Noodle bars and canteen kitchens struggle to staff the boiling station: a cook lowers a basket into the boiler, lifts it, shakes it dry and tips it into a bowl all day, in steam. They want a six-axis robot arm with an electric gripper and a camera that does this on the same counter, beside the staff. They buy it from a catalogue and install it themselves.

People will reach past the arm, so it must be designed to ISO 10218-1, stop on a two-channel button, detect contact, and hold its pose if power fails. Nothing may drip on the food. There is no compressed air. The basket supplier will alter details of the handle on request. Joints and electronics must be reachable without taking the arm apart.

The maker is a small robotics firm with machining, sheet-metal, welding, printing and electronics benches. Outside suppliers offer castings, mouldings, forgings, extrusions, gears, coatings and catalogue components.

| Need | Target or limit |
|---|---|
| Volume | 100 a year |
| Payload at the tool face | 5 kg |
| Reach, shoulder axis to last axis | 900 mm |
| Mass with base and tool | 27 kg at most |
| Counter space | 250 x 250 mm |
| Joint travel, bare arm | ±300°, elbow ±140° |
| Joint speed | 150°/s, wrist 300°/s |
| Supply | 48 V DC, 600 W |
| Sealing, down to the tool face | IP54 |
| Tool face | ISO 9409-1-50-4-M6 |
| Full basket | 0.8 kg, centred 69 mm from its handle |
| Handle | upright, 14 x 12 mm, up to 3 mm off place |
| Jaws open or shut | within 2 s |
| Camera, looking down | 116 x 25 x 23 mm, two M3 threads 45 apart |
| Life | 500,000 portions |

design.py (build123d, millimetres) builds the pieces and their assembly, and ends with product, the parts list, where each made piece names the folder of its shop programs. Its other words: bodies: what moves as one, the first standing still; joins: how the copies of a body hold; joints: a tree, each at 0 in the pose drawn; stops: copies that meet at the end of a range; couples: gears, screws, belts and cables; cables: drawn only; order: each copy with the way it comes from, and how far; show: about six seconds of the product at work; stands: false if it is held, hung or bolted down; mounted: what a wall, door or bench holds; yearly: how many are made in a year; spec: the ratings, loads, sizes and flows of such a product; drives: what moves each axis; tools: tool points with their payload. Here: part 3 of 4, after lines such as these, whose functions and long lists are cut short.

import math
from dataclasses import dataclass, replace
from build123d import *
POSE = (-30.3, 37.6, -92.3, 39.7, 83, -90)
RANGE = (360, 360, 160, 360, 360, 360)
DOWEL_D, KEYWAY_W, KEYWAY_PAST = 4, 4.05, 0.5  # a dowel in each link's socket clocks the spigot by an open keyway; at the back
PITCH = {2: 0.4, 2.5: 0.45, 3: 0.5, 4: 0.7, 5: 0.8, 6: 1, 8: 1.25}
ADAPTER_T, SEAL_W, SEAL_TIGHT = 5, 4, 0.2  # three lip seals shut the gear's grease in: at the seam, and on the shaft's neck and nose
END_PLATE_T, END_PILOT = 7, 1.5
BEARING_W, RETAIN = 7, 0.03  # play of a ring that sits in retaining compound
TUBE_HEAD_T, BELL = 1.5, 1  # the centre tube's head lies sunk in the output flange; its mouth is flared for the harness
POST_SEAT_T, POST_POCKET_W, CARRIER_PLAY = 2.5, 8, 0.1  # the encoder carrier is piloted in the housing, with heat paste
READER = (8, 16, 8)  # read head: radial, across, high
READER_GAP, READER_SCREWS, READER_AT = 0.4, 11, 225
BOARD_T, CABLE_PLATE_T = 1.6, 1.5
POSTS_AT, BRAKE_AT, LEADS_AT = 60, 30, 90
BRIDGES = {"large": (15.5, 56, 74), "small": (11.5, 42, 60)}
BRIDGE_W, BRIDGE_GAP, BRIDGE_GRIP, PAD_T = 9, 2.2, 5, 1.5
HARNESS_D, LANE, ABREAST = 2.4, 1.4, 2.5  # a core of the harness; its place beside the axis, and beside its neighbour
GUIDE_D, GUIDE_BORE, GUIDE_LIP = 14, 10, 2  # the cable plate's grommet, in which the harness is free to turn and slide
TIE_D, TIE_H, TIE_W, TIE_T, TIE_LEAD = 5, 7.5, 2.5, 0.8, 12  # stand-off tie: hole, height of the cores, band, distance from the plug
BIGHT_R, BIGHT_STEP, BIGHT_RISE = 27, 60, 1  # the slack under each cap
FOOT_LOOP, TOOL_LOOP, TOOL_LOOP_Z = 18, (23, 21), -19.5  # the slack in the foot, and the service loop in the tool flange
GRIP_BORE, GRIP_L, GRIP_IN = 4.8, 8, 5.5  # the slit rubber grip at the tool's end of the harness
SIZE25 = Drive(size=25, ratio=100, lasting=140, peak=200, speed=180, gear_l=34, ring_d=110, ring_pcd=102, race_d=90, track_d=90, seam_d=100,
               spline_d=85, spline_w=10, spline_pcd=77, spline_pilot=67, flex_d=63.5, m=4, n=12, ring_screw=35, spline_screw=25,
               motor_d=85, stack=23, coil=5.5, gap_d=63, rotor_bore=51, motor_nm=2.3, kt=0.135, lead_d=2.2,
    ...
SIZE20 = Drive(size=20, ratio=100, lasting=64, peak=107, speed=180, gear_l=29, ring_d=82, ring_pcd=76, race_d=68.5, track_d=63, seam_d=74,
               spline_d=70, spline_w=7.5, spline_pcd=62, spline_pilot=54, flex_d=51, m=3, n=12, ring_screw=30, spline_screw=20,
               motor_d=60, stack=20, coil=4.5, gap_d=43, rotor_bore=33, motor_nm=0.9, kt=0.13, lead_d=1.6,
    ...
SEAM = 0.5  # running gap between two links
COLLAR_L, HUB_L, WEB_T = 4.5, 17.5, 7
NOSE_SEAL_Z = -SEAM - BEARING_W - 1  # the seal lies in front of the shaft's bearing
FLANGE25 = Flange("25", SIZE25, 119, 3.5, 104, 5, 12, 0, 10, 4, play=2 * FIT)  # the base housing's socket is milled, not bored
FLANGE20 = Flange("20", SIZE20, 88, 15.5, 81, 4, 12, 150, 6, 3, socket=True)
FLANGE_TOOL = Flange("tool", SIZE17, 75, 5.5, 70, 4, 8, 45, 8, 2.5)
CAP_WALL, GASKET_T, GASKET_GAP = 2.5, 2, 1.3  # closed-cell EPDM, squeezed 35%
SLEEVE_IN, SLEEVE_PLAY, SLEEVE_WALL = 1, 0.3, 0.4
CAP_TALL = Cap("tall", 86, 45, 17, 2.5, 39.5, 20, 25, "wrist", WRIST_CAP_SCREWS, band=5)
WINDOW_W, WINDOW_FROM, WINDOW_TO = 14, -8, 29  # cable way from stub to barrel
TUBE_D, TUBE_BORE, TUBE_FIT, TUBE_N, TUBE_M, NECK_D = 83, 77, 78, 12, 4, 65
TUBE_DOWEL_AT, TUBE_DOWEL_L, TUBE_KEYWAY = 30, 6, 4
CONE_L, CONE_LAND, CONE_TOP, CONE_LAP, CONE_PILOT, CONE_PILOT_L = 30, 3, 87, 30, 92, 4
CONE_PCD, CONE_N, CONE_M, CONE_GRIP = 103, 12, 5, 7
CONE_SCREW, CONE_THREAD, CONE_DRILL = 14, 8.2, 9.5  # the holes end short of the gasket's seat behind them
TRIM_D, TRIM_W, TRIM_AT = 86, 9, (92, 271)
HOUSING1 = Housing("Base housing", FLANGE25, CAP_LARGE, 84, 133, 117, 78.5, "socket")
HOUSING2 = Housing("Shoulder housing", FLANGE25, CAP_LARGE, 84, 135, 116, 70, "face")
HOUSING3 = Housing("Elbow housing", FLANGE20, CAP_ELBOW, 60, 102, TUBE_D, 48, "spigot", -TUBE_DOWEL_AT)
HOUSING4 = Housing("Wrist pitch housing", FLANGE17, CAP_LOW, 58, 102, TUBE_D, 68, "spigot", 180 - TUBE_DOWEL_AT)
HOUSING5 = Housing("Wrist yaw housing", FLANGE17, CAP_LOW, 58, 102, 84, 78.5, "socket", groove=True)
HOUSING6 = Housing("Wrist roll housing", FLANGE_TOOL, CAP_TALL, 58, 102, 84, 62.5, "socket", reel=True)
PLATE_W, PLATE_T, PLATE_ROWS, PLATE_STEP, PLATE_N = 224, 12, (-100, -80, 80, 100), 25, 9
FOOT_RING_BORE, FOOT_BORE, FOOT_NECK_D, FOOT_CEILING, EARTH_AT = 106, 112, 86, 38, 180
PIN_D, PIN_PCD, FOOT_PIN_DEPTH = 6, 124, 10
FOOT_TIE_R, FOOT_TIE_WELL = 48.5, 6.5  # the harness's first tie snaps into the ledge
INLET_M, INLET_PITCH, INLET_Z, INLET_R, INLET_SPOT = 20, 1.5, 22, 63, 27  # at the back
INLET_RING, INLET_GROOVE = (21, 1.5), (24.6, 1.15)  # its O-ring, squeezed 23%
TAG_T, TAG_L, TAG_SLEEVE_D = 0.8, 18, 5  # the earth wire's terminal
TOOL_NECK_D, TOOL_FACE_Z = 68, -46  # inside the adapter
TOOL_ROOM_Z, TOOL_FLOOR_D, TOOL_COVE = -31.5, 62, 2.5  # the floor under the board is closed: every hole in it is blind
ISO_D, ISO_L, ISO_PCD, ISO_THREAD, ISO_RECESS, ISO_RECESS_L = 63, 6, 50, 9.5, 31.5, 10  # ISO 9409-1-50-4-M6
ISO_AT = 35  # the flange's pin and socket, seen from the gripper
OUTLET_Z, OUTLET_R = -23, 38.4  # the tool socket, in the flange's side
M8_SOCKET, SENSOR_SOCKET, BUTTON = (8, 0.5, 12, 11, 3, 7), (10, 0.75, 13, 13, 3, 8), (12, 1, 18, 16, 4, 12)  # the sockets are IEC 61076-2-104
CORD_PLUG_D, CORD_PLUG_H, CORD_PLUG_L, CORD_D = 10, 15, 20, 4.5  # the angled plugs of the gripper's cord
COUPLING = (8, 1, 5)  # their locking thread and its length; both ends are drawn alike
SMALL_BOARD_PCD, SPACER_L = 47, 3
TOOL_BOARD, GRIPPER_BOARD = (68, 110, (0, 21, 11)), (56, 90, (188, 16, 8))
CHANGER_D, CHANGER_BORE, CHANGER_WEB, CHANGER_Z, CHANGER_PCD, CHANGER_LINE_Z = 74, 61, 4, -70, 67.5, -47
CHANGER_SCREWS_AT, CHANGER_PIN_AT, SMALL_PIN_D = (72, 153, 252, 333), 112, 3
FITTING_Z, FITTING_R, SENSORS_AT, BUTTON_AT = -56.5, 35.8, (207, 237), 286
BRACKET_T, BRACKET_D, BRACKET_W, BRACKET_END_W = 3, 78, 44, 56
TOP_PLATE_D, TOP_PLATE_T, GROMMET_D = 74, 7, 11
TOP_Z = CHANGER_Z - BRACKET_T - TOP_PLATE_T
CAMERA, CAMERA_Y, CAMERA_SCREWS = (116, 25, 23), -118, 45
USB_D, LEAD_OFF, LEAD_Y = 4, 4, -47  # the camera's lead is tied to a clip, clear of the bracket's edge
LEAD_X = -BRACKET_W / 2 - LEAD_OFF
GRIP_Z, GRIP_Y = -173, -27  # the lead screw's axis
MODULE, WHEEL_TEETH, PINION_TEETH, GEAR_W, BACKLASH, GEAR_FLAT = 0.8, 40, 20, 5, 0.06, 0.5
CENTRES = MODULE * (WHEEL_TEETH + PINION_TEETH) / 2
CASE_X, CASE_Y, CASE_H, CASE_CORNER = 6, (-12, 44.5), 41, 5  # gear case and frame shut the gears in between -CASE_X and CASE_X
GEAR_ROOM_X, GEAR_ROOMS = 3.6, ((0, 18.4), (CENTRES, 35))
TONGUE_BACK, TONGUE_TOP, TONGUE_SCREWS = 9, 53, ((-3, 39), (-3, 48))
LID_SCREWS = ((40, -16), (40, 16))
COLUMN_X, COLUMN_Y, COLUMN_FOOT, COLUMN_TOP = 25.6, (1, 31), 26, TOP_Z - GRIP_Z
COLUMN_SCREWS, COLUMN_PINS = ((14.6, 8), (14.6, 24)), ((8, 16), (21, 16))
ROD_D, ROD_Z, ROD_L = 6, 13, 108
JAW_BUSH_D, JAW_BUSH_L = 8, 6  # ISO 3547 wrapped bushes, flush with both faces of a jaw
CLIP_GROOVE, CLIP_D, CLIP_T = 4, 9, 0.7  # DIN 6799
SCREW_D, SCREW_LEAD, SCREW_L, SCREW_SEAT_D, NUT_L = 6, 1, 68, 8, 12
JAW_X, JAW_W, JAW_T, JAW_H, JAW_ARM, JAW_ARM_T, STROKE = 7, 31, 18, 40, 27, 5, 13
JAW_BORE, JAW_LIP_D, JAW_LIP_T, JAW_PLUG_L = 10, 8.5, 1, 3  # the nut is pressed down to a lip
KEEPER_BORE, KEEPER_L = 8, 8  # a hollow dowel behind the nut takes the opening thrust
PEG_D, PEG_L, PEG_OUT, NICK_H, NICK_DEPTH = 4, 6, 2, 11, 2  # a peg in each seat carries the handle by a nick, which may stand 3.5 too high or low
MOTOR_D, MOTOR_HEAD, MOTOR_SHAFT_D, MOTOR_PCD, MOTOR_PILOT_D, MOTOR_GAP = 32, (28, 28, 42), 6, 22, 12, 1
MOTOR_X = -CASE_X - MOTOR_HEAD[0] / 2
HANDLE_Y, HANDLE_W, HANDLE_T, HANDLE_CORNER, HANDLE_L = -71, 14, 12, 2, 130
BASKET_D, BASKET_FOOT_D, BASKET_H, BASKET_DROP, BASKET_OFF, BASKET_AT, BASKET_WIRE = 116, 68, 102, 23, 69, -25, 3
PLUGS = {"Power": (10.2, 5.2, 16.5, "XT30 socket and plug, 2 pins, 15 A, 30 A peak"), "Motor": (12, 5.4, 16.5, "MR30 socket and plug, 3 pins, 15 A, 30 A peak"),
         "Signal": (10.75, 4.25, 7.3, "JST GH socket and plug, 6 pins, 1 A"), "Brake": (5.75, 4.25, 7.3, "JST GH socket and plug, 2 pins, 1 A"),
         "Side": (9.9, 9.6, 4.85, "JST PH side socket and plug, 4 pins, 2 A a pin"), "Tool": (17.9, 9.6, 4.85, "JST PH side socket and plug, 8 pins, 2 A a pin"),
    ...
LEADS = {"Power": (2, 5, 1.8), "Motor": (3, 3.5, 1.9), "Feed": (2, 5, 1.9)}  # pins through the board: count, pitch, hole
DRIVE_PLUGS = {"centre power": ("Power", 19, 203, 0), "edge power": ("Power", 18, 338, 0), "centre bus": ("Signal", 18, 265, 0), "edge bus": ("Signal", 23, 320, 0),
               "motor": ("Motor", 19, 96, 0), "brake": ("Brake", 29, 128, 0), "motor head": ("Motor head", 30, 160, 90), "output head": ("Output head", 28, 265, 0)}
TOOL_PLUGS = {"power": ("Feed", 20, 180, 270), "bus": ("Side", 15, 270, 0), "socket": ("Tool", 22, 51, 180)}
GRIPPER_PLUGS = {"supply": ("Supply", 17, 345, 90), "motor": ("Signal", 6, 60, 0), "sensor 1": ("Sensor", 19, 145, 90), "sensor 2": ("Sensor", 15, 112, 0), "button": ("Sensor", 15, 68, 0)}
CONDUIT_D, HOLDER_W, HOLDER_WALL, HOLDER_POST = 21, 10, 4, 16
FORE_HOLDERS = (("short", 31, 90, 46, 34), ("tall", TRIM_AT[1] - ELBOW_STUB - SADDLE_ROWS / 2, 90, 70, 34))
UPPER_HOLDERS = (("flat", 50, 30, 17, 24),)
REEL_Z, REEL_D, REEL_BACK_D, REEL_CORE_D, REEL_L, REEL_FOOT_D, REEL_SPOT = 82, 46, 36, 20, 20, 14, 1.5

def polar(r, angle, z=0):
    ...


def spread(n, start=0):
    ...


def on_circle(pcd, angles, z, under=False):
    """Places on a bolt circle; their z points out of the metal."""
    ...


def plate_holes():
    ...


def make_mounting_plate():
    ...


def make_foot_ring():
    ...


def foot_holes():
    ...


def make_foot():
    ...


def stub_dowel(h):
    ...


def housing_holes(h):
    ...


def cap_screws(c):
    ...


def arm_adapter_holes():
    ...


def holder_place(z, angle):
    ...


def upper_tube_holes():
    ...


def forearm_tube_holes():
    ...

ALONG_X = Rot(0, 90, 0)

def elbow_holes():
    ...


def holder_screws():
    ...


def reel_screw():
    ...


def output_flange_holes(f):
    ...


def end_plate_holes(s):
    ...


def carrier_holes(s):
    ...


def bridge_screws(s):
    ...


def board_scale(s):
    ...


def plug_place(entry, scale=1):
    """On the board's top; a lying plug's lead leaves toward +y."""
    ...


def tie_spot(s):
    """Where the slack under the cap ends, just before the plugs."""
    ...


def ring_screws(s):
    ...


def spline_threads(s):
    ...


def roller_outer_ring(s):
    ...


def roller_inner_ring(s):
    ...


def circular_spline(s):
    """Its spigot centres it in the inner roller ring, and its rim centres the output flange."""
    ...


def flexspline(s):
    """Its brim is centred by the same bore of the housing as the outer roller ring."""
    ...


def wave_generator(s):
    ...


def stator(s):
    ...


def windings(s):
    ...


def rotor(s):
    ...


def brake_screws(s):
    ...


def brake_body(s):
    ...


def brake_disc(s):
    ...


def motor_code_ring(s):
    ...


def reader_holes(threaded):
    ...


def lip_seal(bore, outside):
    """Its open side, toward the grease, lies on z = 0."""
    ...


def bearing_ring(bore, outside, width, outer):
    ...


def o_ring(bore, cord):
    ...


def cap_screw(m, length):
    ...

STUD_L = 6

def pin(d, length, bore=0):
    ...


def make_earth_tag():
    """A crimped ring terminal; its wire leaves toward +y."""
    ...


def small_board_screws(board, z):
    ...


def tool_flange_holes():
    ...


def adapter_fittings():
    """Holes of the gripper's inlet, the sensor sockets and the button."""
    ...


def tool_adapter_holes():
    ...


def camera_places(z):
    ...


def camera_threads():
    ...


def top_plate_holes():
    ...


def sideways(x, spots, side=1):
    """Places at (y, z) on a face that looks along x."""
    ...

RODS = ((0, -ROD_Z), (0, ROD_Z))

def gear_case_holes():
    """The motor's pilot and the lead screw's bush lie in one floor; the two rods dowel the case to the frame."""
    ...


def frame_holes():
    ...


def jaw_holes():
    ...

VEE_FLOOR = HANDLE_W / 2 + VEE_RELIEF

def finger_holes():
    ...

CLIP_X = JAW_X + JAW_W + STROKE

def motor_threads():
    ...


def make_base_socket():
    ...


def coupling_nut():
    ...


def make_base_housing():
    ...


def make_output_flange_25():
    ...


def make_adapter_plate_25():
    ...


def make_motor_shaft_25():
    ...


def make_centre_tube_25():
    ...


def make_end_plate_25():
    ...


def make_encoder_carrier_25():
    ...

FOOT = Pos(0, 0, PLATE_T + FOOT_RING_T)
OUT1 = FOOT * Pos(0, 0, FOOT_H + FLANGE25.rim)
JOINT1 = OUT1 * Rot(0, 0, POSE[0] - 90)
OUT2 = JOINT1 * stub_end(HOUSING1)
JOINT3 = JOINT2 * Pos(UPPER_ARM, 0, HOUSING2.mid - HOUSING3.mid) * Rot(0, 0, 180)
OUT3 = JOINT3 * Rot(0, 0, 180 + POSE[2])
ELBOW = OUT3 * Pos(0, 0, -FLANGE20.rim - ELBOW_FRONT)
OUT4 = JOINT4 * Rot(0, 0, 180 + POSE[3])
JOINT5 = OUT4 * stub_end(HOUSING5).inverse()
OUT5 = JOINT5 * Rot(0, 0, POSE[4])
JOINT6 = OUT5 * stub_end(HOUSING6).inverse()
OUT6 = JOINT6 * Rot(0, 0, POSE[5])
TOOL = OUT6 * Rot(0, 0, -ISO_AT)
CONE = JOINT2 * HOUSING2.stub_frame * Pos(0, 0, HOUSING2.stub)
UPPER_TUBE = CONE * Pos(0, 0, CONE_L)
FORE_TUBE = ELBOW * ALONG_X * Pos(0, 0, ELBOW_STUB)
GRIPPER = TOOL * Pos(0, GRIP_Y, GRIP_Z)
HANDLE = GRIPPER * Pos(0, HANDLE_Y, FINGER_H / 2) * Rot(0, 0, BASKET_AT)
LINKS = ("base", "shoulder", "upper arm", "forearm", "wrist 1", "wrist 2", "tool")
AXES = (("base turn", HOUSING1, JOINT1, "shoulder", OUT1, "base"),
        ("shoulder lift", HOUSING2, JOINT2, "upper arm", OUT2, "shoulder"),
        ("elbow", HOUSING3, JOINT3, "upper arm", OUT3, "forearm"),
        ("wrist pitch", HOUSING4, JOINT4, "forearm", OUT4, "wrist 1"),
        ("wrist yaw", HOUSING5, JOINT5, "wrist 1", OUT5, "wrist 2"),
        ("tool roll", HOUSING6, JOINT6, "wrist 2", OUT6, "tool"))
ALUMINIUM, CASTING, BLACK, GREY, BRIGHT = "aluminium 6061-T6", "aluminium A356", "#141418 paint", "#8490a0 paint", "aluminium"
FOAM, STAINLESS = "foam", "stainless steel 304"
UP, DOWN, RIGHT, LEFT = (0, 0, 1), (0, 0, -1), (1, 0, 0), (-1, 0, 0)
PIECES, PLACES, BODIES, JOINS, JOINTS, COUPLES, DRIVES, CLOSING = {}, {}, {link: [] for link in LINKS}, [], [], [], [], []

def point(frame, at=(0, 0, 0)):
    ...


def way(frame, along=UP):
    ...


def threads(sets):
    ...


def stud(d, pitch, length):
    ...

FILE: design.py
def made(name, material=ALUMINIUM, finish=BRIGHT, holes=()):
    PIECES[name] = {"folder": name.lower().replace(" ", "_"), "material": material, "finish": finish}
    if threads(holes):
        PIECES[name]["threads"] = threads(holes)
    return name


def bought(name, sold_as, material=None, finish=None, grams=None, **more):
    entry = {"bought": sold_as, "material": material, "finish": finish, "grams": grams, **more}
    PIECES[name] = {key: value for key, value in entry.items() if value}
    return name


def put(piece, body, place, *join):
    """Places one copy, and gives its name. join: another copy, and how the two are joined."""
    PLACES.setdefault(piece, []).append(place)
    name = f"{piece}-{len(PLACES[piece])}"
    BODIES.setdefault(body, []).append(name)
    if join:
        JOINS.append([name, *join])
    return name


def step(names, frame, along, travel):
    return {"put": [names] if isinstance(names, str) else names, "from": way(frame, along), "travel": travel}


def group(name, first, steps):
    return {"group": name, "steps": [{"put": [first] if isinstance(first, str) else first}, *steps]}


def screw(m, length, head="cap", black=False, outside=False):
    """Carbon steel screws lie only inside the sealed joints; the black ones that steam reaches are stainless."""
    standard = {"cap": "ISO4762", "button": "ISO7380", "countersunk": "ISO10642"}[head]
    name = f"{'black ' * black}{head} screw".capitalize() + f" M{m}x{length}"
    if black and outside:
        return bought(name, f"{standard} M{m}x{length} A2 stainless, black oxide", STAINLESS, "#2a2a2e stainless steel")
    return bought(name, f"{standard} M{m}x{length}", finish="blackened steel" if black else "stainless steel")


def drive_in(piece, body, frame, seats, travel=45):
    """Steps that put in a set of fasteners; those that come from one side go in together."""
    sides = {}
    for seat in seats:
        sides.setdefault(tuple(round(v, 4) for v in way(seat)), (seat, []))[1].append(put(piece, body, frame * seat))
    return [step(names, frame * seat, UP, travel) for seat, names in sides.values()]


def dowel(length, body, frame, hole, into):
    """The step that presses a clocking dowel into a socket's wall at the bench, flush with the outside; it stays there for good."""
    piece = bought(f"Link dowel {length}", f"ISO2338 {DOWEL_D}x{length} A2 stainless", STAINLESS, "stainless steel")
    seat = frame * hole.places[0] * Pos(0, 0, -length)
    return step(put(piece, body, seat, into, "press"), seat, UP, 15)


def seal(name, bore, outside, body, place, seat):
    piece = bought(name, f"lip seal G {bore} x {outside} x {SEAL_W}, NBR", "rubber NBR", "black rubber", round((outside**2 - bore**2) / 200))
    return put(piece, body, place, seat, "press")


def bearing(size, place, inner_body, shaft, outer_body, seat, fit="press"):
    number, bore, outside, width = (*size, BEARING_W)[:4]
    sold_as = ("thin section bearing 30 x 42 x 7, radial, 2.9 kN", "bearing steel", "bright steel", 13) if number == 6806 else (f"BEARING {number}",)
    return [put(bought(f"Bearing {number} inner", *sold_as), inner_body, place, shaft, fit),
            put(bought(f"Bearing {number} outer", *sold_as), outer_body, place, seat, "glue")]


def posts(length, link, frame, s, z):
    female = {"male": False, "d": 3, "pitch": PITCH[3], "from": [0, 0, length], "to": [0, 0, length - STUD_L - 1]}
    piece = bought(f"Standoff {length}", f"brass spacer post M3 x {length}, stud and thread", "brass", "brass", 0.2 * length,
                   threads=[stud(3, PITCH[3], STUD_L), female])
    return drive_in(piece, link, frame, [p * Rot(0, 0, 30) for p in on_circle(s.post_pcd, spread(3, POSTS_AT), z)], 90)


def board(piece, body, frame, plugs, scale=1):
    name = put(made(piece, "FR4", "green"), body, frame)
    # The socket is soldered and the plug pushed into it; the pair is drawn as one piece
    mated = [put(bought(f"{kind} plug", PLUGS[kind][3], "PA6", "yellow plastic" if kind in LEADS else "white plastic"), body,
                 frame * plug_place((kind, *where), scale), name, "solder") for kind, *where in plugs.values()]
    return [group(f"{name} fitted", name, [step(mated, frame, UP, 10)]), step(f"@{name} fitted", frame, UP, 40)]


def harness_tie(body, place, into):
    tie = bought("Harness tie", f"stand-off push mount with cable tie, for a hole of {TIE_D} in sheet of {CABLE_PLATE_T}", "PA6", "black plastic", 0.3)
    return step(put(tie, body, place, into, "snap"), place, UP, 10)

def joint_module(k):
    """Builds joint k aside, from the bare housing to its cable plate; the cap goes on once the arm is wired."""
    name, h, at, link, out, out_link = AXES[k]
    s, f, c = h.drive, h.flange, h.cap
    n, spin, reach = s.size, f"{name} rotor", h.top + 40
    gear_set = f"strain wave reducer, hollow hat set {n}{' with crossed roller bearing' * (s is not SIZE20)}, flange {s.ring_d}, {s.ratio} to 1, {s.lasting} N m average, {s.peak} N m peak"
    rollers = f"crossed roller bearing {s.spline_pilot} x {s.ring_d} with bolt holes, made to order" if s is SIZE20 else gear_set
    motor = f"frameless torque motor {s.motor_d} x {s.stack}, bore {s.rotor_bore}, {s.motor_nm} N m, 48 V, wound for {s.kt * 1000:g} mNm an ampere"
    brake = f"thin spring-applied brake {s.brake_nm} N m, 24 V 6 W, released with 48 V, hollow, {s.brake_d} x {s.brake_l}"
    gear_g, motor_g, brake_g = s.grams
    outer, inner = (0.4, 0.25) if s is SIZE20 else (0.33, 0.32)  # the roller rings' shares of the gear's mass

    case = put(made(h.name, CASTING, BLACK, housing_holes(h)), link, at)
    iron = put(bought(f"Stator {n}", motor, "laminated silicon steel", "steel", round(0.49 * motor_g)), link, at, case, "glue")
    copper = put(bought(f"Windings {n}", motor, "copper, potted", "copper", round(0.22 * motor_g)), link, at)
    shaft = put(made(f"Motor shaft {n}", "steel C45", "steel"), spin, at)
    magnets = put(bought(f"Rotor {n}", motor, "steel ring with neodymium magnets", "nickel", round(0.29 * motor_g)), spin, at, shaft, "glue")
    adapter = put(made(f"Adapter plate {n}"), link, at)
    neck_seal = seal(f"Shaft seal {n}", s.neck_d, s.seal_d, link, at * Pos(0, 0, s.seat - SEAL_W), adapter)
    end = put(made(f"End plate {n}", holes=end_plate_holes(s)), link, at)
    rear_bearing = bearing(s.bearing, at * Pos(0, 0, s.back - END_PILOT), spin, shaft, link, end)
    steps = [dowel(h.takes.dowel_l, link, at, stub_dowel(h), case)] if h.end == "socket" else []
    # The rear bearing is pressed on at the bench; a mandrel through the shaft guides the magnets past the iron.
    steps += [step([iron, copper], at, DOWN, reach),
              group(spin, shaft, [step(magnets, at, UP, 90), step(rear_bearing, at, UP, 50), step(end, at, UP, 50)]), step(f"@{spin}", at, UP, reach),
              *drive_in(screw(3, 12), link, at, end_plate_holes(s)[0].seats, 90),
              group(f"{name} seal plate", adapter, [step(neck_seal, at, UP, 10)]), step(f"@{name} seal plate", at, DOWN, 60)]

    flex = put(bought(f"Flexspline {n}", gear_set, "alloy steel", "bright steel", round(0.11 * gear_g)), link, at)
    cam = put(bought(f"Wave generator {n}", gear_set, "bearing steel", "bright steel", round(0.11 * gear_g)), spin, at, shaft, "glue")
    rings = [put(bought(f"Crossed roller outer ring {n}", rollers, "bearing steel", "grey steel", round(outer * gear_g)), link, at),
             put(bought(f"Crossed roller inner ring {n}", rollers, "bearing steel", "bright steel", round(inner * gear_g), threads=threads([spline_threads(s)])), out_link, out),
             put(bought(f"Circular spline {n}", gear_set, "ductile iron", "grey steel", round(0.13 * gear_g)), out_link, out)]
    flange = put(made(f"Output flange {f.name}", holes=output_flange_holes(f)), out_link, out)
    tube = put(made(f"Centre tube {n}"), out_link, out, flange, "glue")
    front_bearing = bearing(s.bearing, at * Pos(0, 0, -SEAM - BEARING_W), spin, shaft, out_link, flange)
    seam_ring = seal(f"Seam ring {n}", s.seam_d, s.ring_d, link, at * Pos(0, 0, SEAL_W) * Rot(180, 0, 0), case)
    nose_seal = seal(f"Nose seal {n}", s.nose_d, s.nose_seal_d, out_link, out * Pos(0, 0, NOSE_SEAL_Z) * Rot(180, 0, 0), flange)
    band_dowel = [dowel(f.dowel_l, out_link, out, output_flange_holes(f)[2], flange)] if f.socket else []
    # The front bearing is pressed by its inner ring, with the shaft's bare tail on an anvil; the flange slides over it.
    steps += [step([flex, cam], at, DOWN, 60), step(rings[:2], at, DOWN, 60), step(rings[2], at, DOWN, 60),
              *drive_in(screw(s.m, s.ring_screw, black=True), link, at, ring_screws(s).seats, 60),
              step(front_bearing, at, DOWN, 20), step(seam_ring, at, DOWN, 20),
              group(f"{name} output", flange, [step(nose_seal, at, UP, 25), *band_dowel]), step(f"@{name} output", at, DOWN, 30),
              *drive_in(screw(s.m, s.spline_screw, black=True), out_link, out, output_flange_holes(f)[0].seats)]

    brake_parts = [put(bought(f"Brake {n}", brake, "steel, copper coil", "zinc steel", round(0.88 * brake_g)), link, at),
                   put(bought(f"Brake disc {n}", brake, "steel hub with friction lining", "dark grey steel", round(0.12 * brake_g)), spin, at)]
    motor_ring = put(bought(f"Motor encoder ring {n}", f"magnetic encoder ring {s.code_d}, bore {s.code_bore}, incremental", "steel", "dark grey steel", 22), spin, at, shaft, "glue")
    carrier = put(made(f"Encoder carrier {n}", holes=carrier_holes(s)), link, at)
    tube_bearing = bearing(s.tube_bearing, at * Pos(0, 0, s.carrier_z), out_link, tube, link, carrier, "glue")
    reader = at * Rot(0, 0, READER_AT) * Pos(s.reader_r, 0, s.carrier_z)
    low_head = put(bought("Motor read head", "magnetic encoder read head, incremental, 5 V", "aluminium", "black plastic", 3, threads=threads([reader_holes(True)])), link, reader * Pos(0, 0, -READER[2]))
    top_head = put(bought("Output read head", "magnetic encoder read head, absolute 19 bit, 5 V, SPI with 3.3 V levels", "aluminium", "black plastic", 3), link, reader * Pos(0, 0, s.carrier_t))
    output_ring = put(bought(f"Output encoder ring {n}", f"magnetic encoder ring {s.code_d}, bore {s.tube_seat}, absolute 19 bit", "steel", "dark grey steel", 24), out_link, out, tube, "glue")
    deck = at * Pos(0, 0, s.carrier_top)
    bridge = put(made(f"Heat bridge {s.board}"), link, deck)
    pad = put(bought(f"Gap pad {s.board}", f"self-adhesive thermal gap pad {BRIDGES[s.board][1]} x {BRIDGE_W} x {PAD_T}, soft", "silicone", "grey rubber", 2),
              link, deck * Pos(0, 0, s.bridge_h), bridge, "glue")
    plate = put(made(f"Cable plate {s.board}", "acetal (POM)", "white plastic"), link, at * Pos(0, 0, s.guide_z))
    # The centre tube goes in through the flange, so that its far end stands in the carrier's bearing while the bond cures.
    steps += [step(brake_parts, at, UP, 90),
              *drive_in(screw(3, s.brake_l + 5, black=True), link, at, brake_screws(s).seats, 90),
              step(motor_ring, at, UP, 60),
              *posts(s.posts[0], link, at, s, s.brake_z),
              group(f"{name} encoders", carrier, [step(tube_bearing, at, DOWN, 15), step(low_head, at, DOWN, 15), step(top_head, at, UP, 15),
                                                  *drive_in(screw(2, 16), link, reader * Pos(0, 0, s.carrier_t), reader_holes(False).seats)]),
              step(f"@{name} encoders", at, UP, 60), step(tube, at, DOWN, reach), step(output_ring, at, UP, 50),
              step(bridge, at, UP, 40), *drive_in(screw(3, 10), link, deck, bridge_screws(s).seats), step(pad, at, UP, 30),
              *posts(s.posts[1], link, at, s, s.carrier_z + POST_SEAT_T),
              *board(f"Drive board {s.board}", link, at * Pos(0, 0, s.board_z), DRIVE_PLUGS, board_scale(s)),
              *posts(s.posts[2], link, at, s, s.board_z + BOARD_T),
              step(plate, at, UP, 20), *drive_in(screw(3, 6, "button"), link, at, on_circle(s.post_pcd, spread(3, POSTS_AT), s.guide_z + CABLE_PLATE_T))]

    # Once the harness is drawn in and plugged, the guide and the ties are closed round it.
    shelf, rim = at * Pos(0, 0, s.guide_z + CABLE_PLATE_T), at * Pos(0, 0, h.top)
    guide = bought("Harness guide", f"slit rubber cable grommet for a {GUIDE_D} mm hole, {GUIDE_D} x {GUIDE_BORE}, {CABLE_PLATE_T} mm panel", "rubber EPDM", "black rubber", 1)
    clip = bought("Edge clip", f"edge clip with cable tie, for sheet of {CABLE_PLATE_T}", "PA6", "black plastic", 0.3)
    CLOSING.extend([{"put": [put(guide, link, shelf, plate, "press")], "in_place": "opened"}, harness_tie(link, shelf * Pos(*tie_spot(s)), plate),
                    step(put(clip, link, shelf * Pos(s.edge_r, 0), plate, "clamp"), at, RIGHT, 15)])
    if f is FLANGE_TOOL:  # the grip is laid round the harness outside the tube, and pushed in while the tool flange is off
        grip = bought(f"Tube grip {n}", f"slit rubber cable insert {s.tube_bore} x {GRIP_L}", "rubber EPDM", "black rubber")
        CLOSING.append(step(put(grip, out_link, out * Pos(0, 0, GRIP_IN - HUB_L), tube, "press"), at, DOWN, 20))
    lid = rim * Pos(0, 0, GASKET_GAP)
    cover = put(made(f"Cap {c.name}", "PA12", GREY), link, lid)
    limiter = bought(f"Cap sleeve {c.sleeve_d}x{c.sleeve_l}", f"split compression limiter for M{c.m}, {c.sleeve_d} x {c.sleeve_l}, stainless", STAINLESS, "stainless steel")
    sleeves = [put(limiter, link, rim * seat, cover, "press") for seat in on_circle(2 * c.screw_r, c.screws_at, -SLEEVE_IN)]
    CLOSING.extend([step(put(made(f"Gasket {c.gasket}", FOAM, "black rubber"), link, rim), at, UP, 50),
                    group(f"{name} cap", cover, [step(sleeves, at, DOWN, 25)]), step(f"@{name} cap", at, UP, 50),
                    *drive_in(screw(c.m, c.screw), link, lid, cap_screws(c).seats, 60)])

    JOINTS.append({"name": name, "type": "hinge", "on": LINKS[k], "moves": LINKS[k + 1], "at": point(at), "axis": way(at), "range": [-RANGE[k] - POSE[k], RANGE[k] - POSE[k]]})
    JOINTS.append({"name": spin, "type": "hinge", "on": link, "moves": spin, "at": point(at, (0, 0, s.back)), "axis": way(at)})
    sense, driven = (1, rings[2]) if link == LINKS[k] else (-1, flex)  # on axes 1 and 2 it is the housing that turns
    COUPLES.append({"follows": spin, "drive": name, "ratio": sense * (s.ratio + 1), "between": [cam, driven], "unit": True})
    DRIVES.append({"joint": name, "by": [iron, magnets], "rated": s.rated, "peak": s.peak, "speed": s.speed, "brake": True})
    return group(name, case, steps)


def holders(tube, link, spots):
    steps = []
    for name, z, angle, _, _ in spots:
        place = tube * holder_place(z, angle)
        steps += [step(put(made(f"Conduit holder {name}", "PA12", "black plastic"), link, place), place, RIGHT, 20),
                  *drive_in(screw(3, 10, "button", black=True, outside=True), link, place, holder_screws().seats, 15)]
    return steps


def into_socket(h, link, frame, screws):
    """The screws that hold an output flange in a housing's stub."""
    return drive_in(screws, link, frame, housing_holes(h)[0].seats, 20)


def foot_group():
    """The foot with its dowel, its sealed inlet, the earth wire's own screw and the harness's first tie."""
    _, _, inlet, _, hole, earth, _ = foot_holes()
    foot = put(made("Foot", finish=BLACK, holes=foot_holes()), "base", FOOT)
    seat, tag = FOOT * inlet.seats[0], FOOT * earth.seats[0] * Rot(0, 0, 225)
    socket = bought("Base socket", "circular panel socket M20, 2 power pins 60 V 30 A, 4 signal pins and earth", "brass", "nickel", 45, threads=[stud(INLET_M, INLET_PITCH, 12)])
    ring = put(bought("Inlet ring", "ORING {}x{}".format(*INLET_RING), "rubber EPDM"), "base", seat * Pos(0, 0, INLET_GROOVE[1] / 2))
    return group("foot", foot, [
        dowel(FLANGE25.dowel_l, "base", FOOT, hole, foot), step(ring, seat, UP, 20), *drive_in(socket, "base", FOOT, inlet.seats),
        step(put(bought("Earth tag", "tinned earth lug for M4, 2.5 mm2", "copper", "tin", 1), "base", tag), tag, UP, 45),
        *drive_in(screw(4, 10), "base", tag, [Pos(0, 0, TAG_T)], 55),
        harness_tie("base", FOOT * Pos(FOOT_TIE_R, 0, FOOT_CEILING) * Rot(180, 0, 0), foot)])


def arm():
    """From the plate up to the last joint. Every link is piloted by a spigot and clocked by a dowel."""
    large, small = (screw(*size, "countersunk", black=True, outside=True) for size in ((5, 16), (4, 12)))
    bright = screw(4, 8, "button")
    plate = put(made("Mounting plate", holes=plate_holes()), "base", Location())
    bolts, foot_screws, *_ = foot_holes()
    steps = [{"put": [plate]},
             step([put(bought("Foot pin", "ISO2338 6x20"), "base", p) for p in on_circle(PIN_PCD, spread(2), 4)], FOOT, UP, 20),
             step(put(made("Foot ring", "aluminium 5052-H32"), "base", Pos(0, 0, PLATE_T)), FOOT, UP, 20),
             foot_group(), step("@foot", FOOT, UP, 20), *drive_in(screw(8, 25), "base", FOOT, bolts.seats, 90),
             joint_module(0), step("@base turn", OUT1, UP, 30), *drive_in(large, "base", FOOT, foot_screws.seats, 20),
             joint_module(1), step("@shoulder lift", OUT2, UP, 30), *into_socket(HOUSING1, "shoulder", JOINT1, large)]
    cone = put(made("Arm adapter", finish=BLACK), "upper arm", CONE)
    cone_pin = put(bought("Adapter pin", "ISO2338 4x8"), "upper arm", CONE * Pos(*polar(CONE_PCD / 2, HOUSING2.dowel_at, -4)), "Shoulder housing-1", "press")
    tube = put(made("Upper tube", finish=BLACK, holes=upper_tube_holes()), "upper arm", UPPER_TUBE, cone, "glue")
    far_screws, _, *dowels = upper_tube_holes()
    _, band_screws, _ = output_flange_holes(FLANGE20)
    elbow = put(made("Elbow", CASTING, BLACK, elbow_holes()), "forearm", ELBOW)
    steps += [step(cone_pin, CONE, UP, 10), step(cone, CONE, UP, 20), *drive_in(screw(CONE_M, CONE_SCREW, black=True, outside=True), "upper arm", CONE, arm_adapter_holes()[0].seats),
              group("upper tube", tube, [dowel(TUBE_DOWEL_L, "upper arm", UPPER_TUBE, hole, tube) for hole in dowels]), step("@upper tube", CONE, UP, 40),
              joint_module(2), step("@elbow", CONE, UP, 30), *drive_in(bright, "upper arm", UPPER_TUBE, far_screws.seats, 12),
              step(elbow, OUT3, DOWN, 20), *drive_in(screw(4, 10, "button"), "forearm", OUT3, band_screws.seats, 12)]
    tube = put(made("Forearm tube", finish=BLACK, holes=forearm_tube_holes()), "forearm", FORE_TUBE)
    near_screws, far_screws, _, *dowels = forearm_tube_holes()
    trim = [put(made("Trim ring", finish="#d2a98c aluminium"), "forearm", ELBOW * ALONG_X * Pos(0, 0, x - TRIM_W / 2), tube, "glue") for x in TRIM_AT]
    steps += [group("forearm tube", tube, [step(trim[0], FORE_TUBE, DOWN, 50), step(trim[1], FORE_TUBE, UP, 50),
                                           *[dowel(TUBE_DOWEL_L, "forearm", FORE_TUBE, hole, tube) for hole in dowels]]),
              step("@forearm tube", FORE_TUBE, UP, 30), *drive_in(bright, "forearm", FORE_TUBE, near_screws.seats, 12),
              joint_module(3), step("@wrist pitch", FORE_TUBE, UP, 30), *drive_in(bright, "forearm", FORE_TUBE, far_screws.seats, 12),
              joint_module(4), step("@wrist yaw", OUT4, DOWN, 30), *into_socket(HOUSING5, "wrist 1", JOINT5, small),
              joint_module(5), step("@tool roll", OUT5, DOWN, 30), *into_socket(HOUSING6, "wrist 2", JOINT6, small),
              step(put(made("Cable reel", "PA12", "black plastic"), "wrist 2", REEL), REEL, UP, 20), *drive_in(screw(3, 10), "wrist 2", REEL, reel_screw().seats)]
    return steps + CLOSING + holders(UPPER_TUBE, "upper arm", UPPER_HOLDERS) + holders(FORE_TUBE, "forearm", FORE_HOLDERS)


def board_on_spacers(name, frame, size, floor, plugs):
    spacer = bought("Board spacer", f"nylon spacer 3.2 x 6 x {SPACER_L}", "PA6", "white plastic", 0.07)
    return [step([put(spacer, "tool", frame * p) for p in small_board_screws(size, floor)], frame, UP, 30),
            *board(name, "tool", frame * Pos(0, 0, floor + SPACER_L), plugs),
            *drive_in(screw(3, 10, "button"), "tool", frame, small_board_screws(size, floor + SPACER_L + BOARD_T))]


def fitting(name, sold_as, size, grams, finish="nickel"):
    nose = {**stud(*COUPLING), "from": [0, 0, size[4]], "to": [0, 0, size[4] + COUPLING[2]]}
    return bought(name, sold_as, "brass", finish, grams, threads=[stud(*size[:3]), *[nose] * (size is M8_SOCKET)])


def wrist_end():
    """Tool flange with its board and socket, the adapter under it, and the cord between the two."""
    across, hole, _, _, outlet, _ = tool_flange_holes()
    inlet, sensors, button = adapter_fittings()
    flange = put(made("Tool flange", holes=tool_flange_holes()), "tool", OUT6)
    iso_pin = put(bought("Tool pin", "ISO2338 6x10"), "tool", OUT6 * Pos(ISO_PCD / 2, 0, TOOL_FACE_Z - 4.5), flange, "press")
    steps = [group("tool flange", flange, [step(iso_pin, OUT6, DOWN, 15), *board_on_spacers("Tool board", OUT6, TOOL_BOARD, TOOL_ROOM_Z, TOOL_PLUGS),
                                           dowel(FLANGE_TOOL.dowel_l, "tool", OUT6, hole, flange),  # for service, the board's notch passes it
                                           *drive_in(fitting("Tool socket", "circular panel socket M8, 8 pins, 30 V, two pins a pole for 3 A", M8_SOCKET, 6), "tool", OUT6, outlet.seats)]),
             step("@tool flange", OUT6, DOWN, 30), *drive_in(screw(4, 12, "countersunk"), "tool", OUT6, across.seats, 15),
             step(put(made("Tool adapter", finish="#e8e8e6 paint", holes=tool_adapter_holes()), "tool", TOOL), TOOL, DOWN, 20),
             *drive_in(screw(6, 12, "button"), "tool", OUT6, on_circle(ISO_PCD, spread(4, 45), TOOL_FACE_Z - CHANGER_WEB, under=True), 60),
             *drive_in(fitting("Gripper inlet", "circular panel plug M8, 8 pins, 30 V, two pins a pole for 3 A", M8_SOCKET, 6), "tool", TOOL, inlet.seats, 25),
             *drive_in(fitting("Sensor socket", "circular panel socket M8, 4 pins, flush, 30 V 4 A", SENSOR_SOCKET, 7), "tool", TOOL, sensors.seats, 25),
             *drive_in(fitting("Teach button", "panel push button 12, lit green, 24 V 1 A", BUTTON, 9, "#8fe0a8 plastic"), "tool", TOOL, button.seats, 25)]
    end = bought("Cord plug", "angled plug of a moulded M8 cord, 8 pins, 30 V", "brass, moulded over", "black plastic", 6, threads=threads([coupling_nut()]))
    return steps + [step([put(end, "tool", place) for place in CORD_ENDS], OUT6, RIGHT, 15)]


def gripper():
    """A gear motor turns a self-locking twin lead screw, which draws two jaws together on two rods.
    The gears are shut in, and screw, nuts and bushes run dry, so nothing drips on the food."""
    screw_set = "twin lead screw 6 x 1, right and left hand, with two dry-running food-grade plastic nuts"
    motor_set = "right-angle gear motor 32, 24 V 1 A, 300 rpm, 0.3 N m, with encoder"
    axis, motor_axis, dark = GRIPPER * ALONG_X, GRIPPER * Pos(0, CENTRES) * ALONG_X, "#1c1c22 aluminium"
    sides = (("right jaw", GRIPPER), ("left jaw", GRIPPER * Rot(0, 180, 0)))
    frame = put(made("Gripper frame", finish=dark, holes=frame_holes()), "tool", GRIPPER)
    case = put(made("Gear case", finish=dark, holes=gear_case_holes()), "tool", GRIPPER)
    spindle = put(bought("Lead screw", screw_set, "stainless steel", "bright steel", 15), "lead screw", axis * Rot(0, 0, 180 / PINION_TEETH))
    pinion = put(made("Gripper pinion", STAINLESS, "stainless steel"), "lead screw", axis * Pos(0, 0, -GEAR_W / 2) * Rot(0, 0, 180 / PINION_TEETH), spindle, "glue")
    bush = bought("Screw bush", "flanged plain bush 6 x 8 x 4, dry-running food-grade plastic", "acetal (POM)", "white plastic", 0.2)
    bushes = [put(bush, "tool", side * Pos(GEAR_ROOM_X, 0) * ALONG_X, wall, "press") for (_, side), wall in zip(sides, (frame, case))]
    rod = bought("Guide rod", f"ground shaft {ROD_D} x {ROD_L} with two ring grooves, hardened stainless", "stainless steel 420", "chrome", 23)
    rods = [put(rod, "tool", GRIPPER * place, case, "glue") for place in sideways(0, RODS)]
    nuts, jaw_steps, lip = [], [], JAW_X + JAW_LIP_T
    for body, side in sides:
        jaw = put(made("Jaw", finish=dark), body, side)
        guide = bought("Jaw bush", f"wrapped composite bush {ROD_D} x {JAW_BUSH_D} x {JAW_BUSH_L}, dry-running, lead-free, 5 kN", "stainless steel strip with PTFE lining", "bright steel", 1)
        guides = [step([put(guide, body, side * place, jaw, "press") for place in sideways(x, RODS)], side, along, 10)
                  for x, along in ((JAW_X, LEFT), (JAW_X + JAW_W - JAW_BUSH_L, RIGHT))]
        nuts.append(put(bought("Lead nut", screw_set, "acetal (POM)", "white plastic", 1), body, side * Pos(lip, 0) * ALONG_X, jaw, "press"))
        keeper = put(bought("Nut keeper", f"hollow dowel {JAW_BORE} x {KEEPER_BORE} x {KEEPER_L}, stainless", STAINLESS, "stainless steel"),
                     body, side * Pos(lip + NUT_L, 0) * ALONG_X, jaw, "press")
        stopper = put(bought("Jaw plug", "plastic hole plug 10", "LDPE", "black plastic", 0.2), body, side * Pos(JAW_X + JAW_W - JAW_PLUG_L, 0) * ALONG_X, jaw, "press")
        finger = put(made("Finger", finish=dark, holes=finger_holes()), body, side)
        peg = put(bought("Finger peg", f"ISO2338 {PEG_D}x{PEG_L} A2 stainless", STAINLESS, "stainless steel"), body, side * Pos(VEE_FLOOR - PEG_OUT, HANDLE_Y) * ALONG_X, finger, "press")
        clips = [put(bought("Rod clip", f"DIN6799 {CLIP_GROOVE}", finish="stainless steel"), "tool", side * place * Rot(0, 0, 90)) for place in sideways(CLIP_X, RODS)]
        # Each jaw is pressed up at the bench; the turning screw then draws both on together.
        jaw_steps.append([group(f"{body} finger", finger, [step(peg, side, LEFT, 15)]),
                          group(body, jaw, [*guides, step(nuts[-1], side, RIGHT, 35), step(keeper, side, RIGHT, 25), step(stopper, side, RIGHT, 10),
                                            step(f"@{body} finger", side, LEFT, 20), *drive_in(screw(3, 10, "button"), body, side, jaw_holes()[0].seats, 35)]),
                          step(f"@{body}", side, RIGHT, 60), step(clips, side, (0, -1, 0), 10)])
    motor = put(bought("Gripper motor", motor_set, "steel", "#16161a paint", 260, threads=threads([motor_threads()])), "tool", GRIPPER)
    shaft = put(bought("Gripper motor shaft", motor_set, "steel", "bright steel", 5), "gripper motor", motor_axis)
    wheel = put(made("Gripper wheel", "phosphor bronze", "bronze"), "gripper motor", motor_axis * Pos(0, 0, -GEAR_W / 2), shaft, "glue")
    top_plate = put(made("Top plate", holes=top_plate_holes()), "tool", TOOL)
    grommet = put(bought("Grommet", f"slit rubber cable grommet {GROMMET_D} x 4 x 8", "rubber EPDM", "black rubber"), "tool",
                  GRIPPER * Pos(MOTOR_X, CENTRES, COLUMN_TOP - MOTOR_GAP), top_plate, "press")
    small_pin = bought("Gripper pin", f"ISO2338 {SMALL_PIN_D}x12")
    column_pins = [put(small_pin, "tool", GRIPPER * Pos(x, y, COLUMN_TOP - 6), frame, "press") for x, y in COLUMN_PINS]
    plate_pin = put(small_pin, "tool", TOOL * Pos(*polar(CHANGER_PCD / 2, CHANGER_PIN_AT, TOP_Z + 2)), top_plate, "press")
    under = TOOL * Pos(0, 0, CHANGER_Z - BRACKET_T)
    camera = bought("Camera", "stereo depth camera, USB, 5 V 2 W", "aluminium", "#d6d6d4 paint", 75, threads=threads([camera_threads()]))
    bracket = put(made("Camera bracket", finish="#77797c aluminium"), "tool", under)
    lead_clip = bought("Lead clip", f"edge clip with cable tie, for sheet of {BRACKET_T}", "PA6", "black plastic", 0.4)
    steps = [group("lead screw", spindle, [step(pinion, axis, UP, 45)]),
             group("gripper drive", case, [step(bushes[1], axis, UP, 15), step([motor, shaft], axis, DOWN, 20),
                                           *drive_in(screw(3, 8, "countersunk"), "tool", GRIPPER, gear_case_holes()[0].seats, 20),
                                           step(wheel, axis, UP, 15), step("@lead screw", axis, UP, 45), step(rods, axis, UP, 65)]),
             group("gripper", frame, [
                 step(bushes[0], axis, DOWN, 15), step(column_pins, TOOL, UP, 15), step("@gripper drive", axis, DOWN, 65),
                 *drive_in(screw(4, 20, "button"), "tool", GRIPPER, sideways(-CASE_X, TONGUE_SCREWS, -1)),
                 *drive_in(screw(3, 10, "button"), "tool", GRIPPER, sideways(CASE_X, LID_SCREWS)),
                 step(top_plate, TOOL, UP, 20), step([grommet, plate_pin], TOOL, UP, 20), *drive_in(screw(4, 10), "tool", TOOL, top_plate_holes()[0].seats),
                 *board_on_spacers("Gripper board", TOOL, GRIPPER_BOARD, TOP_Z + TOP_PLATE_T, GRIPPER_PLUGS),
                 step(bracket, TOOL, UP, 20)]),
             step("@gripper", TOOL, DOWN, 30),
             *[{"put": [put(screw(3, 16), "tool", TOOL * seat)], "path": [way(TOOL, (0, 0, -20)), way(TOOL, polar(30, angle))]}
               for angle, seat in zip(CHANGER_SCREWS_AT, on_circle(CHANGER_PCD, CHANGER_SCREWS_AT, TOP_Z, under=True))],
             step(put(camera, "tool", under), TOOL, DOWN, 20), *drive_in(screw(3, 6, "button"), "tool", under, camera_places(BRACKET_T), 15),
             step(put(lead_clip, "tool", under * Pos(LEAD_X, LEAD_Y, BRACKET_T), bracket, "clamp"), TOOL, LEFT, 15)]

    # The basket hangs on the pegs between the fingers; it is listed with the right jaw
    sold_as = "noodle basket 120, stainless mesh, with upright nicked handle"
    basket = [put(bought("Basket handle", sold_as, "PP", "black plastic", 35, prop=True), "right jaw", HANDLE),
              put(bought("Basket loop", sold_as, "stainless steel 304", "stainless steel", 3, prop=True), "right jaw", HANDLE),
              put(bought("Basket hook", sold_as, "stainless steel 304", "stainless steel", 2, prop=True), "right jaw", HANDLE),
              put(bought("Basket", sold_as, "stainless steel 304", "stainless steel", 90, prop=True), "right jaw", HANDLE * Pos(BASKET_OFF, 0, -HANDLE_L - BASKET_DROP))]
    # At 0 the fingers touch the handle; the jaws go on 0.5 as rods and bushes give
    JOINTS.extend([{"name": "grip", "type": "slide", "on": "tool", "moves": "right jaw", "at": point(axis), "axis": way(axis), "range": [0, STROKE]},
                   {"name": "left jaw", "type": "slide", "on": "tool", "moves": "left jaw", "at": point(axis), "axis": way(axis, DOWN), "range": [0, STROKE]},
                   {"name": "lead screw", "type": "hinge", "on": "tool", "moves": "lead screw", "at": point(axis), "axis": way(axis)},
                   {"name": "gripper motor", "type": "hinge", "on": "tool", "moves": "gripper motor", "at": point(motor_axis), "axis": way(axis)}])
    COUPLES.extend([{"follows": "lead screw", "drive": "grip", "ratio": -360 / SCREW_LEAD, "between": [spindle, nuts[0]], "unit": True},
                    {"follows": "left jaw", "drive": "lead screw", "ratio": -SCREW_LEAD / 360, "between": [nuts[1], spindle], "unit": True},
                    {"follows": "gripper motor", "drive": "lead screw", "ratio": -PINION_TEETH / WHEEL_TEETH, "between": [wheel, pinion]}])
    DRIVES.append({"joint": "grip", "by": [motor, shaft], "rated": 60, "peak": 80, "speed": 10})
    return [*steps, *jaw_steps[0], step(basket, TOOL, LEFT, 40), *jaw_steps[1]]


REEL = JOINT6 * housing_holes(HOUSING6)[-1].seats[0]
CORD_ENDS = [seat * Pos(0, 0, M8_SOCKET[4]) for seat in (OUT6 * tool_flange_holes()[4].seats[0], TOOL * adapter_fittings()[0].seats[0])]
ORDER = arm() + wrist_end() + gripper()

# ================================================================ cables
# Supply: 48 V, 12.5 A at most (the controller holds the peaks to it too) from the control box, which holds its fuse and brake resistor,
#   through the base socket, whose earth wire has a screw of its own in the foot.
# 48 V runs from board to board, as far as the tool board, on two cores of 2 mm2 with XT30 plugs. Beside it runs the bus
#   lead: CAN and the stop button's two channels. Each section is drawn in with its plugs on, through the bare centre tube, as its links are joined.
# Twist: the cores are fine-stranded and lie loose, with no common jacket. At each axis they are free from the tie under its cap, round
#   a slack bight and through the tube, as far as the next link's edge clip, the tie in the foot or the grip at the tool: 290 or more.
#   Beyond that grip a service loop lets the tool flange hang 40 clear of its spigot while it is plugged.
# Stop: the box opens its contactors and both channels. On every drive board, without the controller, channel A stops the gate
#   drivers' supply, channel B shuts the drivers down, and each opens a switch of its own in the brake's line.
# Each drive board makes 12 V 0.1 A (gate drivers) and 5 V 0.4 A (read heads) by step-down converters, and 3.3 V 0.1 A from the 5 V.
#   Motor: its three half bridges, three phase wires to the motor plug; in sizes 25, 20 and 17 they carry 14.7, 6.9 and 5.1 A rms
#     at the rated torque and 21, 11.6 and 9.5 A at peak, and top speed takes 35, 34 and 33 V between the phases.
#   Brake: its high-side switch, 48 V to release, then pulsed to 24 V 0.25 A, two wires to the brake plug. The stop's switches
#     lie inside the freewheel loop, so a stop or a loss of power empties the coil into a 75 V clamp in about 10 ms.
#   Motor and output read heads: its controller, one lead each, to a plug of 5 and of 7 pins; the bus has 6.
#     The motor head's inputs bear 5 V; the output head's bear only its 3.3 V levels.
# The tool board ends the CAN bus. Behind a 3 A fuse it makes a switched 24 V 3 A for the tool socket, which also has
#   RS-485 and two inputs or outputs. A cord takes these to the gripper board (1.5 A fuse), which drives the gripper motor
#   (H bridge, limited to 1 A: 80 N a jaw, 160 N if only one is blocked), reads its encoder, lights and reads the teach button, and feeds
#   and reads two 24 V sensors. The adapter's leads cross to the board's far side, so they are plugged with the gripper held 25 off.
# The camera takes 5 V 0.4 A over its own USB lead, which runs outside through the conduit.
THIN_D = 1.4
BEND = 3.1  # a cable's radius at a corner, in diameters
# The harness: plug, colour, angle in the centre tube, and place in the cable window, in the bight and along the plug
CORES = (("power", "red", 15, ABREAST, 0, 2.5), ("power", "black", 255, 0, -ABREAST, -2.5), ("bus", "yellow", 135, -ABREAST, ABREAST, 0))


def on(body, frame, *corners):
    return [(body, Vector(point(frame, corner))) for corner in corners]


def cable(d, colour, corners, bend=0):
    """A cable along straight runs; each corner is rounded to three diameters or more."""
    runs = [(b - a).normalized() for (_, a), (_, b) in zip(corners, corners[1:])]
    through = [(*corners[0], runs[0])]
    for (body, corner), before, after in zip(corners[1:], runs, runs[1:]):
        reach = (bend or BEND * d) * math.tan(math.radians(before.get_angle(after)) / 2)
        for spot, along in ((corner - before * reach, before), (corner + after * reach, after)):
            if (spot - through[-1][1]).dot(along) > 0.5:
                through.append((body, spot, along))
    if (corners[-1][1] - through[-1][1]).length < 1:
        through.pop()
    through.append((*corners[-1], runs[-1]))
    return {"d": d, "finish": f"{colour} rubber", "through": [[body, [round(v, 2) for v in spot], [round(v, 3) for v in along]] for body, spot, along in through]}


def beside(corners, off):
    """The corners of a run that lies off to the left of the given one, seen from above."""
    left = [Vector(a[1] - b[1], b[0] - a[0]).normalized() for a, b in zip(corners, corners[1:])]
    return [tuple(Vector(p) + (m + n) * off / (1 + m.dot(n))) for p, m, n in zip(corners, left[:1] + left, left + left[-1:])]


def into_plug(s, lead, x, y, pin=0, under=ABREAST):
    """From x, y over the drive board, and down into the lead's plug; the joint's own leads pass under the harness."""
    kind, r, angle, _ = DRIVE_PLUGS[lead]
    z, (u, v, _) = s.harness_z - under, polar(r * board_scale(s), angle)
    return [(x, y, z), (u + pin, v, z), (u + pin, v, s.board_z + BOARD_T + PLUGS[kind][2])]

def centre_run(k, core, start=BELL - HUB_L):
    """From the output flange through the centre tube, round the bight to its tie, and into the board. The tall cap holds one more turn."""
    (_, h, at, link, _, out_link), (line, _, angle, _, lane, pin) = AXES[k], core
    s, tall = h.drive, h.cap is CAP_TALL
    (x, y, _), (u, v), r = polar(LANE, angle), tie_spot(s), BIGHT_R * board_scale(s)
    bight = [polar(r, math.degrees(math.acos(u / r)) - n * BIGHT_STEP, s.harness_z + n * BIGHT_RISE * tall) for n in range(2 + tall * 360 // BIGHT_STEP, -1, -1)]
    _, *bight, tied = beside([(0, 0, 0), *bight, (u, v - TIE_W - 1, 0)], lane)
    return on(out_link, at, (x, y, start)) + on(link, at, (x, y, s.guide_z), (x, y, bight[0][2]), *bight, *into_plug(s, f"centre {line}", *tied[:2], pin, 0))


def edge_run(k, core, *past):
    """From the board through the edge clip, down beside the brake, and out through the window into the stub."""
    (_, h, at, link, _, _), (line, _, _, y, _, pin) = AXES[k], core
    s = h.drive
    window, bend = s.rear_d / 2 + 2, min(h.mid + WINDOW_TO, s.carrier_z)
    return on(link, at, *into_plug(s, f"edge {line}", s.edge_r, y, pin, 0)[::-1], (s.edge_r, y, bend), (window, y, h.mid + 11), (window, y, h.mid), *[(x, y, h.mid) for x in past])


def foot_run(lane, x, y):
    """From the base socket round to the tie under the foot's ledge, and in to x, y."""
    r, z = FOOT_TIE_R, FOOT_CEILING - TIE_H
    loop = beside([(0, INLET_R - 12, INLET_Z), (0, FOOT_LOOP, INLET_Z), (r, FOOT_LOOP, z), (r, -FOOT_LOOP, z), (0, 0, z)], lane)
    return on("base", FOOT, *loop[:-1], (x, y, z))


def service_loop(line, pin, x, y):
    """From x, y out over the line's plug on the tool board, round, and back down into it."""
    (kind, r, angle, _), (reach, width) = TOOL_PLUGS[line], TOOL_LOOP
    mouth, level, aside = r - PLUGS[kind][1] / 2, TOOL_ROOM_Z + SPACER_L + BOARD_T + PLUGS[kind][2] / 2, width if line == "bus" else -width
    back = mouth - BEND * HARNESS_D - abs(pin)
    loop = beside([(0, 0, TOOL_LOOP_Z), (reach, 0, TOOL_LOOP_Z), (reach, aside, TOOL_LOOP_Z), (back, aside, TOOL_LOOP_Z), (back, 0, level), (mouth, 0, level)], -pin)
    return on("tool", OUT6, (x, y, TOOL_LOOP_Z)) + on("tool", OUT6 * Rot(0, 0, angle), *loop[1:])


def harness(core):
    line, colour, angle, _, lane, pin = core
    foot, elbow, tool = (point(a.inverse() * b, polar(LANE, angle))[:2] for a, b in ((FOOT, JOINT1), (ELBOW, JOINT3), (OUT6, JOINT6)))
    sections = [foot_run(lane, *foot) + centre_run(0, core),
                edge_run(0, core) + centre_run(1, core),
                edge_run(1, core, HOUSING2.stub + CONE_L) + edge_run(2, core, HOUSING3.stub + CONE_L)[::-1],
                centre_run(2, core)[::-1] + on("forearm", ELBOW, (*elbow, 0)) + edge_run(3, core, HOUSING4.stub + CONE_L)[::-1],
                centre_run(3, core)[::-1] + edge_run(4, core)[::-1],
                centre_run(4, core)[::-1] + edge_run(5, core)[::-1],
                centre_run(5, core, GRIP_IN + GRIP_L - HUB_L)[::-1] + service_loop(line, pin, *tool)]
    return [cable(HARNESS_D, colour, section) for section in sections]


def earth_wire():
    tag = PLACES["Earth tag"][0]
    return cable(HARNESS_D, "green", on("base", tag, (0, TAG_L, TAG_SLEEVE_D / 2), (0, TAG_L + 16, TAG_SLEEVE_D / 2))
                 + on("base", FOOT, (-6, INLET_R - 24, INLET_Z), (-6, INLET_R - 12, INLET_Z)))


def joint_leads(k):
    _, h, at, link, _, _ = AXES[k]
    s = h.drive
    notch, head, coil, winding = s.board_d / 2 - 3.5, s.reader_r + READER[0] / 2, s.brake_z + 4, s.stack_z + s.stack + s.coil
    leads = []
    for side, colour in ((-1, "blue"), (0, "brown"), (1, "orange")):
        x = side * (s.lead_d + 0.1)
        leads.append(cable(s.lead_d, colour, on(link, at, (x, s.coil_r, winding), (x, s.coil_r, s.back + 3), (x, notch, s.back + 3),
                                                *into_plug(s, "motor", x, notch, side * LEADS["Motor"][1]))))
    for side in (-1, 1):
        x = side * 4
        leads.append(cable(THIN_D, "white", on(link, at, (x, s.brake_d / 2 - 0.2, coil), (x, notch + 1.5, coil), *into_plug(s, "brake", x, notch + 1.5, side))))
    for lead, side, z in (("motor head", -2, s.carrier_z - 6), ("output head", 2, s.carrier_top + 4)):
        start, corner = (point(Rot(0, 0, READER_AT), (r, side, z)) for r in (head, notch))
        leads.append(cable(THIN_D, "grey", on(link, at, start, corner, *into_plug(s, lead, *corner[:2]))))
    return leads


def tool_leads():
    top = TOP_Z + TOP_PLATE_T + SPACER_L + BOARD_T

    def down_into(lead, z):
        kind, r, angle, _ = GRIPPER_PLUGS[lead]
        return [polar(r, angle, z), polar(r, angle, top + PLUGS[kind][2])]

    def from_wall(size, angle, run):
        return [polar(FITTING_R - size[2] - step_in, angle, FITTING_Z) for step_in in (0, run)]

    x, y, z = point(Pos(0, 0, TOOL_ROOM_Z + SPACER_L) * plug_place(TOOL_PLUGS["socket"]), (0, PLUGS["Tool"][1] / 2, PLUGS["Tool"][2] / 2))
    motor, (near, far) = (MOTOR_X, GRIP_Y + CENTRES), ((0, CORD_PLUG_L + out, CORD_PLUG_H) for out in (0, 16))
    return [cable(2, "black", on("tool", OUT6, (x, y, z), (x, 0, OUTLET_Z), (OUTLET_R - M8_SOCKET[2], 0, OUTLET_Z))),
            cable(CORD_D, "black", on("tool", CORD_ENDS[0], near, far) + on("tool", CORD_ENDS[1], far, near)),
            cable(2, "black", on("tool", TOOL, *from_wall(M8_SOCKET, ISO_AT, 28), (3, -15, top + 14.5), *down_into("supply", top + 15))),
            cable(2, "blue", on("tool", TOOL, (*motor, TOP_Z - MOTOR_GAP), (*motor, top + 15), *down_into("motor", top + 15))),
            *[cable(THIN_D, "grey", on("tool", TOOL * Pos(*polar(pair, angle + 90)), *from_wall(size, angle, 5), *down_into(lead, top + 18)))
              for lead, size, angle in zip(("sensor 1", "sensor 2", "button"), (SENSOR_SOCKET, SENSOR_SOCKET, BUTTON), (*SENSORS_AT, BUTTON_AT)) for pair in (-1, 1)]]


def dress_pack():
    """The conduit, and the camera's lead at each end of it; the lead's spare turns on the reel are left out"""
    clip, first, second = (polar(TUBE_D / 2 + height, angle, z) for _, z, angle, height, _ in UPPER_HOLDERS + FORE_HOLDERS)
    low, high, core = (*clip[:2], 25), (0, 92, 285), (REEL_CORE_D + USB_D) / 2 + 1
    conduit = (on("upper arm", UPPER_TUBE, low, (*clip[:2], 95), (178, 78, 235))
               + on("forearm", FORE_TUBE, (68, 45, -95), (first[0] + 18, first[1] - 10, first[2] - 40), (first[0] - 25, first[1] + 14, first[2] + 56), (*second[:2], 160), (*second[:2], 225), high))
    plug_z = CHANGER_Z - BRACKET_T - CAMERA[2] / 2
    to_camera = (on("forearm", FORE_TUBE, high, (0, 86, 300))
                 + on("wrist 2", REEL, (-core, 75, -110), (-core, 50, REEL_L / 2), (-core, -core, REEL_L / 2), (10, -core, REEL_L / 2), (26, -31, -2), (75, -33, -4))
                 + on("tool", TOOL, (-7, -48, -35), (-10, LEAD_Y, -50), (LEAD_X, LEAD_Y, -62), (LEAD_X, LEAD_Y, plug_z), (LEAD_X, CAMERA_Y + CAMERA[1] / 2, plug_z)))
    to_box = on("upper arm", UPPER_TUBE, low, (*clip[:2], 12), (120, 75, -15)) + on("base", Location(), (-25, 135, 170), (-25, 150, USB_D / 2), (-25, 200, USB_D / 2))
    return [cable(CONDUIT_D, "black", conduit, 75), cable(USB_D, "black", to_camera), cable(USB_D, "black", to_box, 14)]


CABLES = [section for core in CORES for section in harness(core)] + [lead for k in range(6) for lead in joint_leads(k)] + tool_leads() + dress_pack() + [earth_wire()]


def copies(name, piece):
    return [place * piece for place in PLACES[name]]


if __name__ == "__main__":
    assembly = Compound(children=[
        *copies("Mounting plate", make_mounting_plate()),  # Mounting plate
        *copies("Foot pin", pin(PIN_D, 20)),  # Foot pin
        *copies("Foot ring", make_foot_ring()),  # Foot ring
        *copies("Foot", make_foot()),  # Foot
        *copies("Cap screw M8x25", cap_screw(8, 25)),  # Cap screw M8x25
        *copies("Base socket", make_base_socket()),  # Base socket
        *copies("Inlet ring", o_ring(*INLET_RING)),  # Inlet ring
        *copies("Earth tag", make_earth_tag()),  # Earth tag
        *copies("Base housing", make_base_housing()),  # Base housing
        *copies("Stator 25", stator(SIZE25)),  # Stator 25
        *copies("Windings 25", windings(SIZE25)),  # Windings 25
        *copies("Motor shaft 25", make_motor_shaft_25()),  # Motor shaft 25
        *copies("Rotor 25", rotor(SIZE25)),  # Rotor 25
        *copies("Adapter plate 25", make_adapter_plate_25()),  # Adapter plate 25
        *copies("Shaft seal 25", lip_seal(SIZE25.neck_d, SIZE25.seal_d)),  # Shaft seal 25
        *copies("End plate 25", make_end_plate_25()),  # End plate 25
        *copies("Bearing 6806 inner", bearing_ring(*SIZE25.bearing[1:], BEARING_W, False)),  # Bearing 6806 inner
        *copies("Bearing 6806 outer", bearing_ring(*SIZE25.bearing[1:], BEARING_W, True)),  # Bearing 6806 outer
        *copies("Cap screw M3x12", cap_screw(3, 12)),  # Cap screw M3x12
        *copies("Flexspline 25", flexspline(SIZE25)),  # Flexspline 25
        *copies("Wave generator 25", wave_generator(SIZE25)),  # Wave generator 25
        *copies("Crossed roller outer ring 25", roller_outer_ring(SIZE25)),  # Crossed roller outer ring 25
        *copies("Crossed roller inner ring 25", roller_inner_ring(SIZE25)),  # Crossed roller inner ring 25
        *copies("Circular spline 25", circular_spline(SIZE25)),  # Circular spline 25
        *copies("Output flange 25", make_output_flange_25()),  # Output flange 25
        *copies("Centre tube 25", make_centre_tube_25()),  # Centre tube 25
        *copies("Seam ring 25", lip_seal(SIZE25.seam_d, SIZE25.ring_d)),  # Seam ring 25
        *copies("Nose seal 25", lip_seal(SIZE25.nose_d, SIZE25.nose_seal_d)),  # Nose seal 25
        *copies("Black cap screw M4x35", cap_screw(4, 35)),  # Black cap screw M4x35
        *copies("Black cap screw M4x25", cap_screw(4, 25)),  # Black cap screw M4x25
        *copies("Brake 25", brake_body(SIZE25)),  # Brake 25
        *copies("Brake disc 25", brake_disc(SIZE25)),  # Brake disc 25
        *copies("Motor encoder ring 25", motor_code_ring(SIZE25)),  # Motor encoder ring 25
        *copies("Encoder carrier 25", make_encoder_carrier_25()),  # Encoder carrier 25
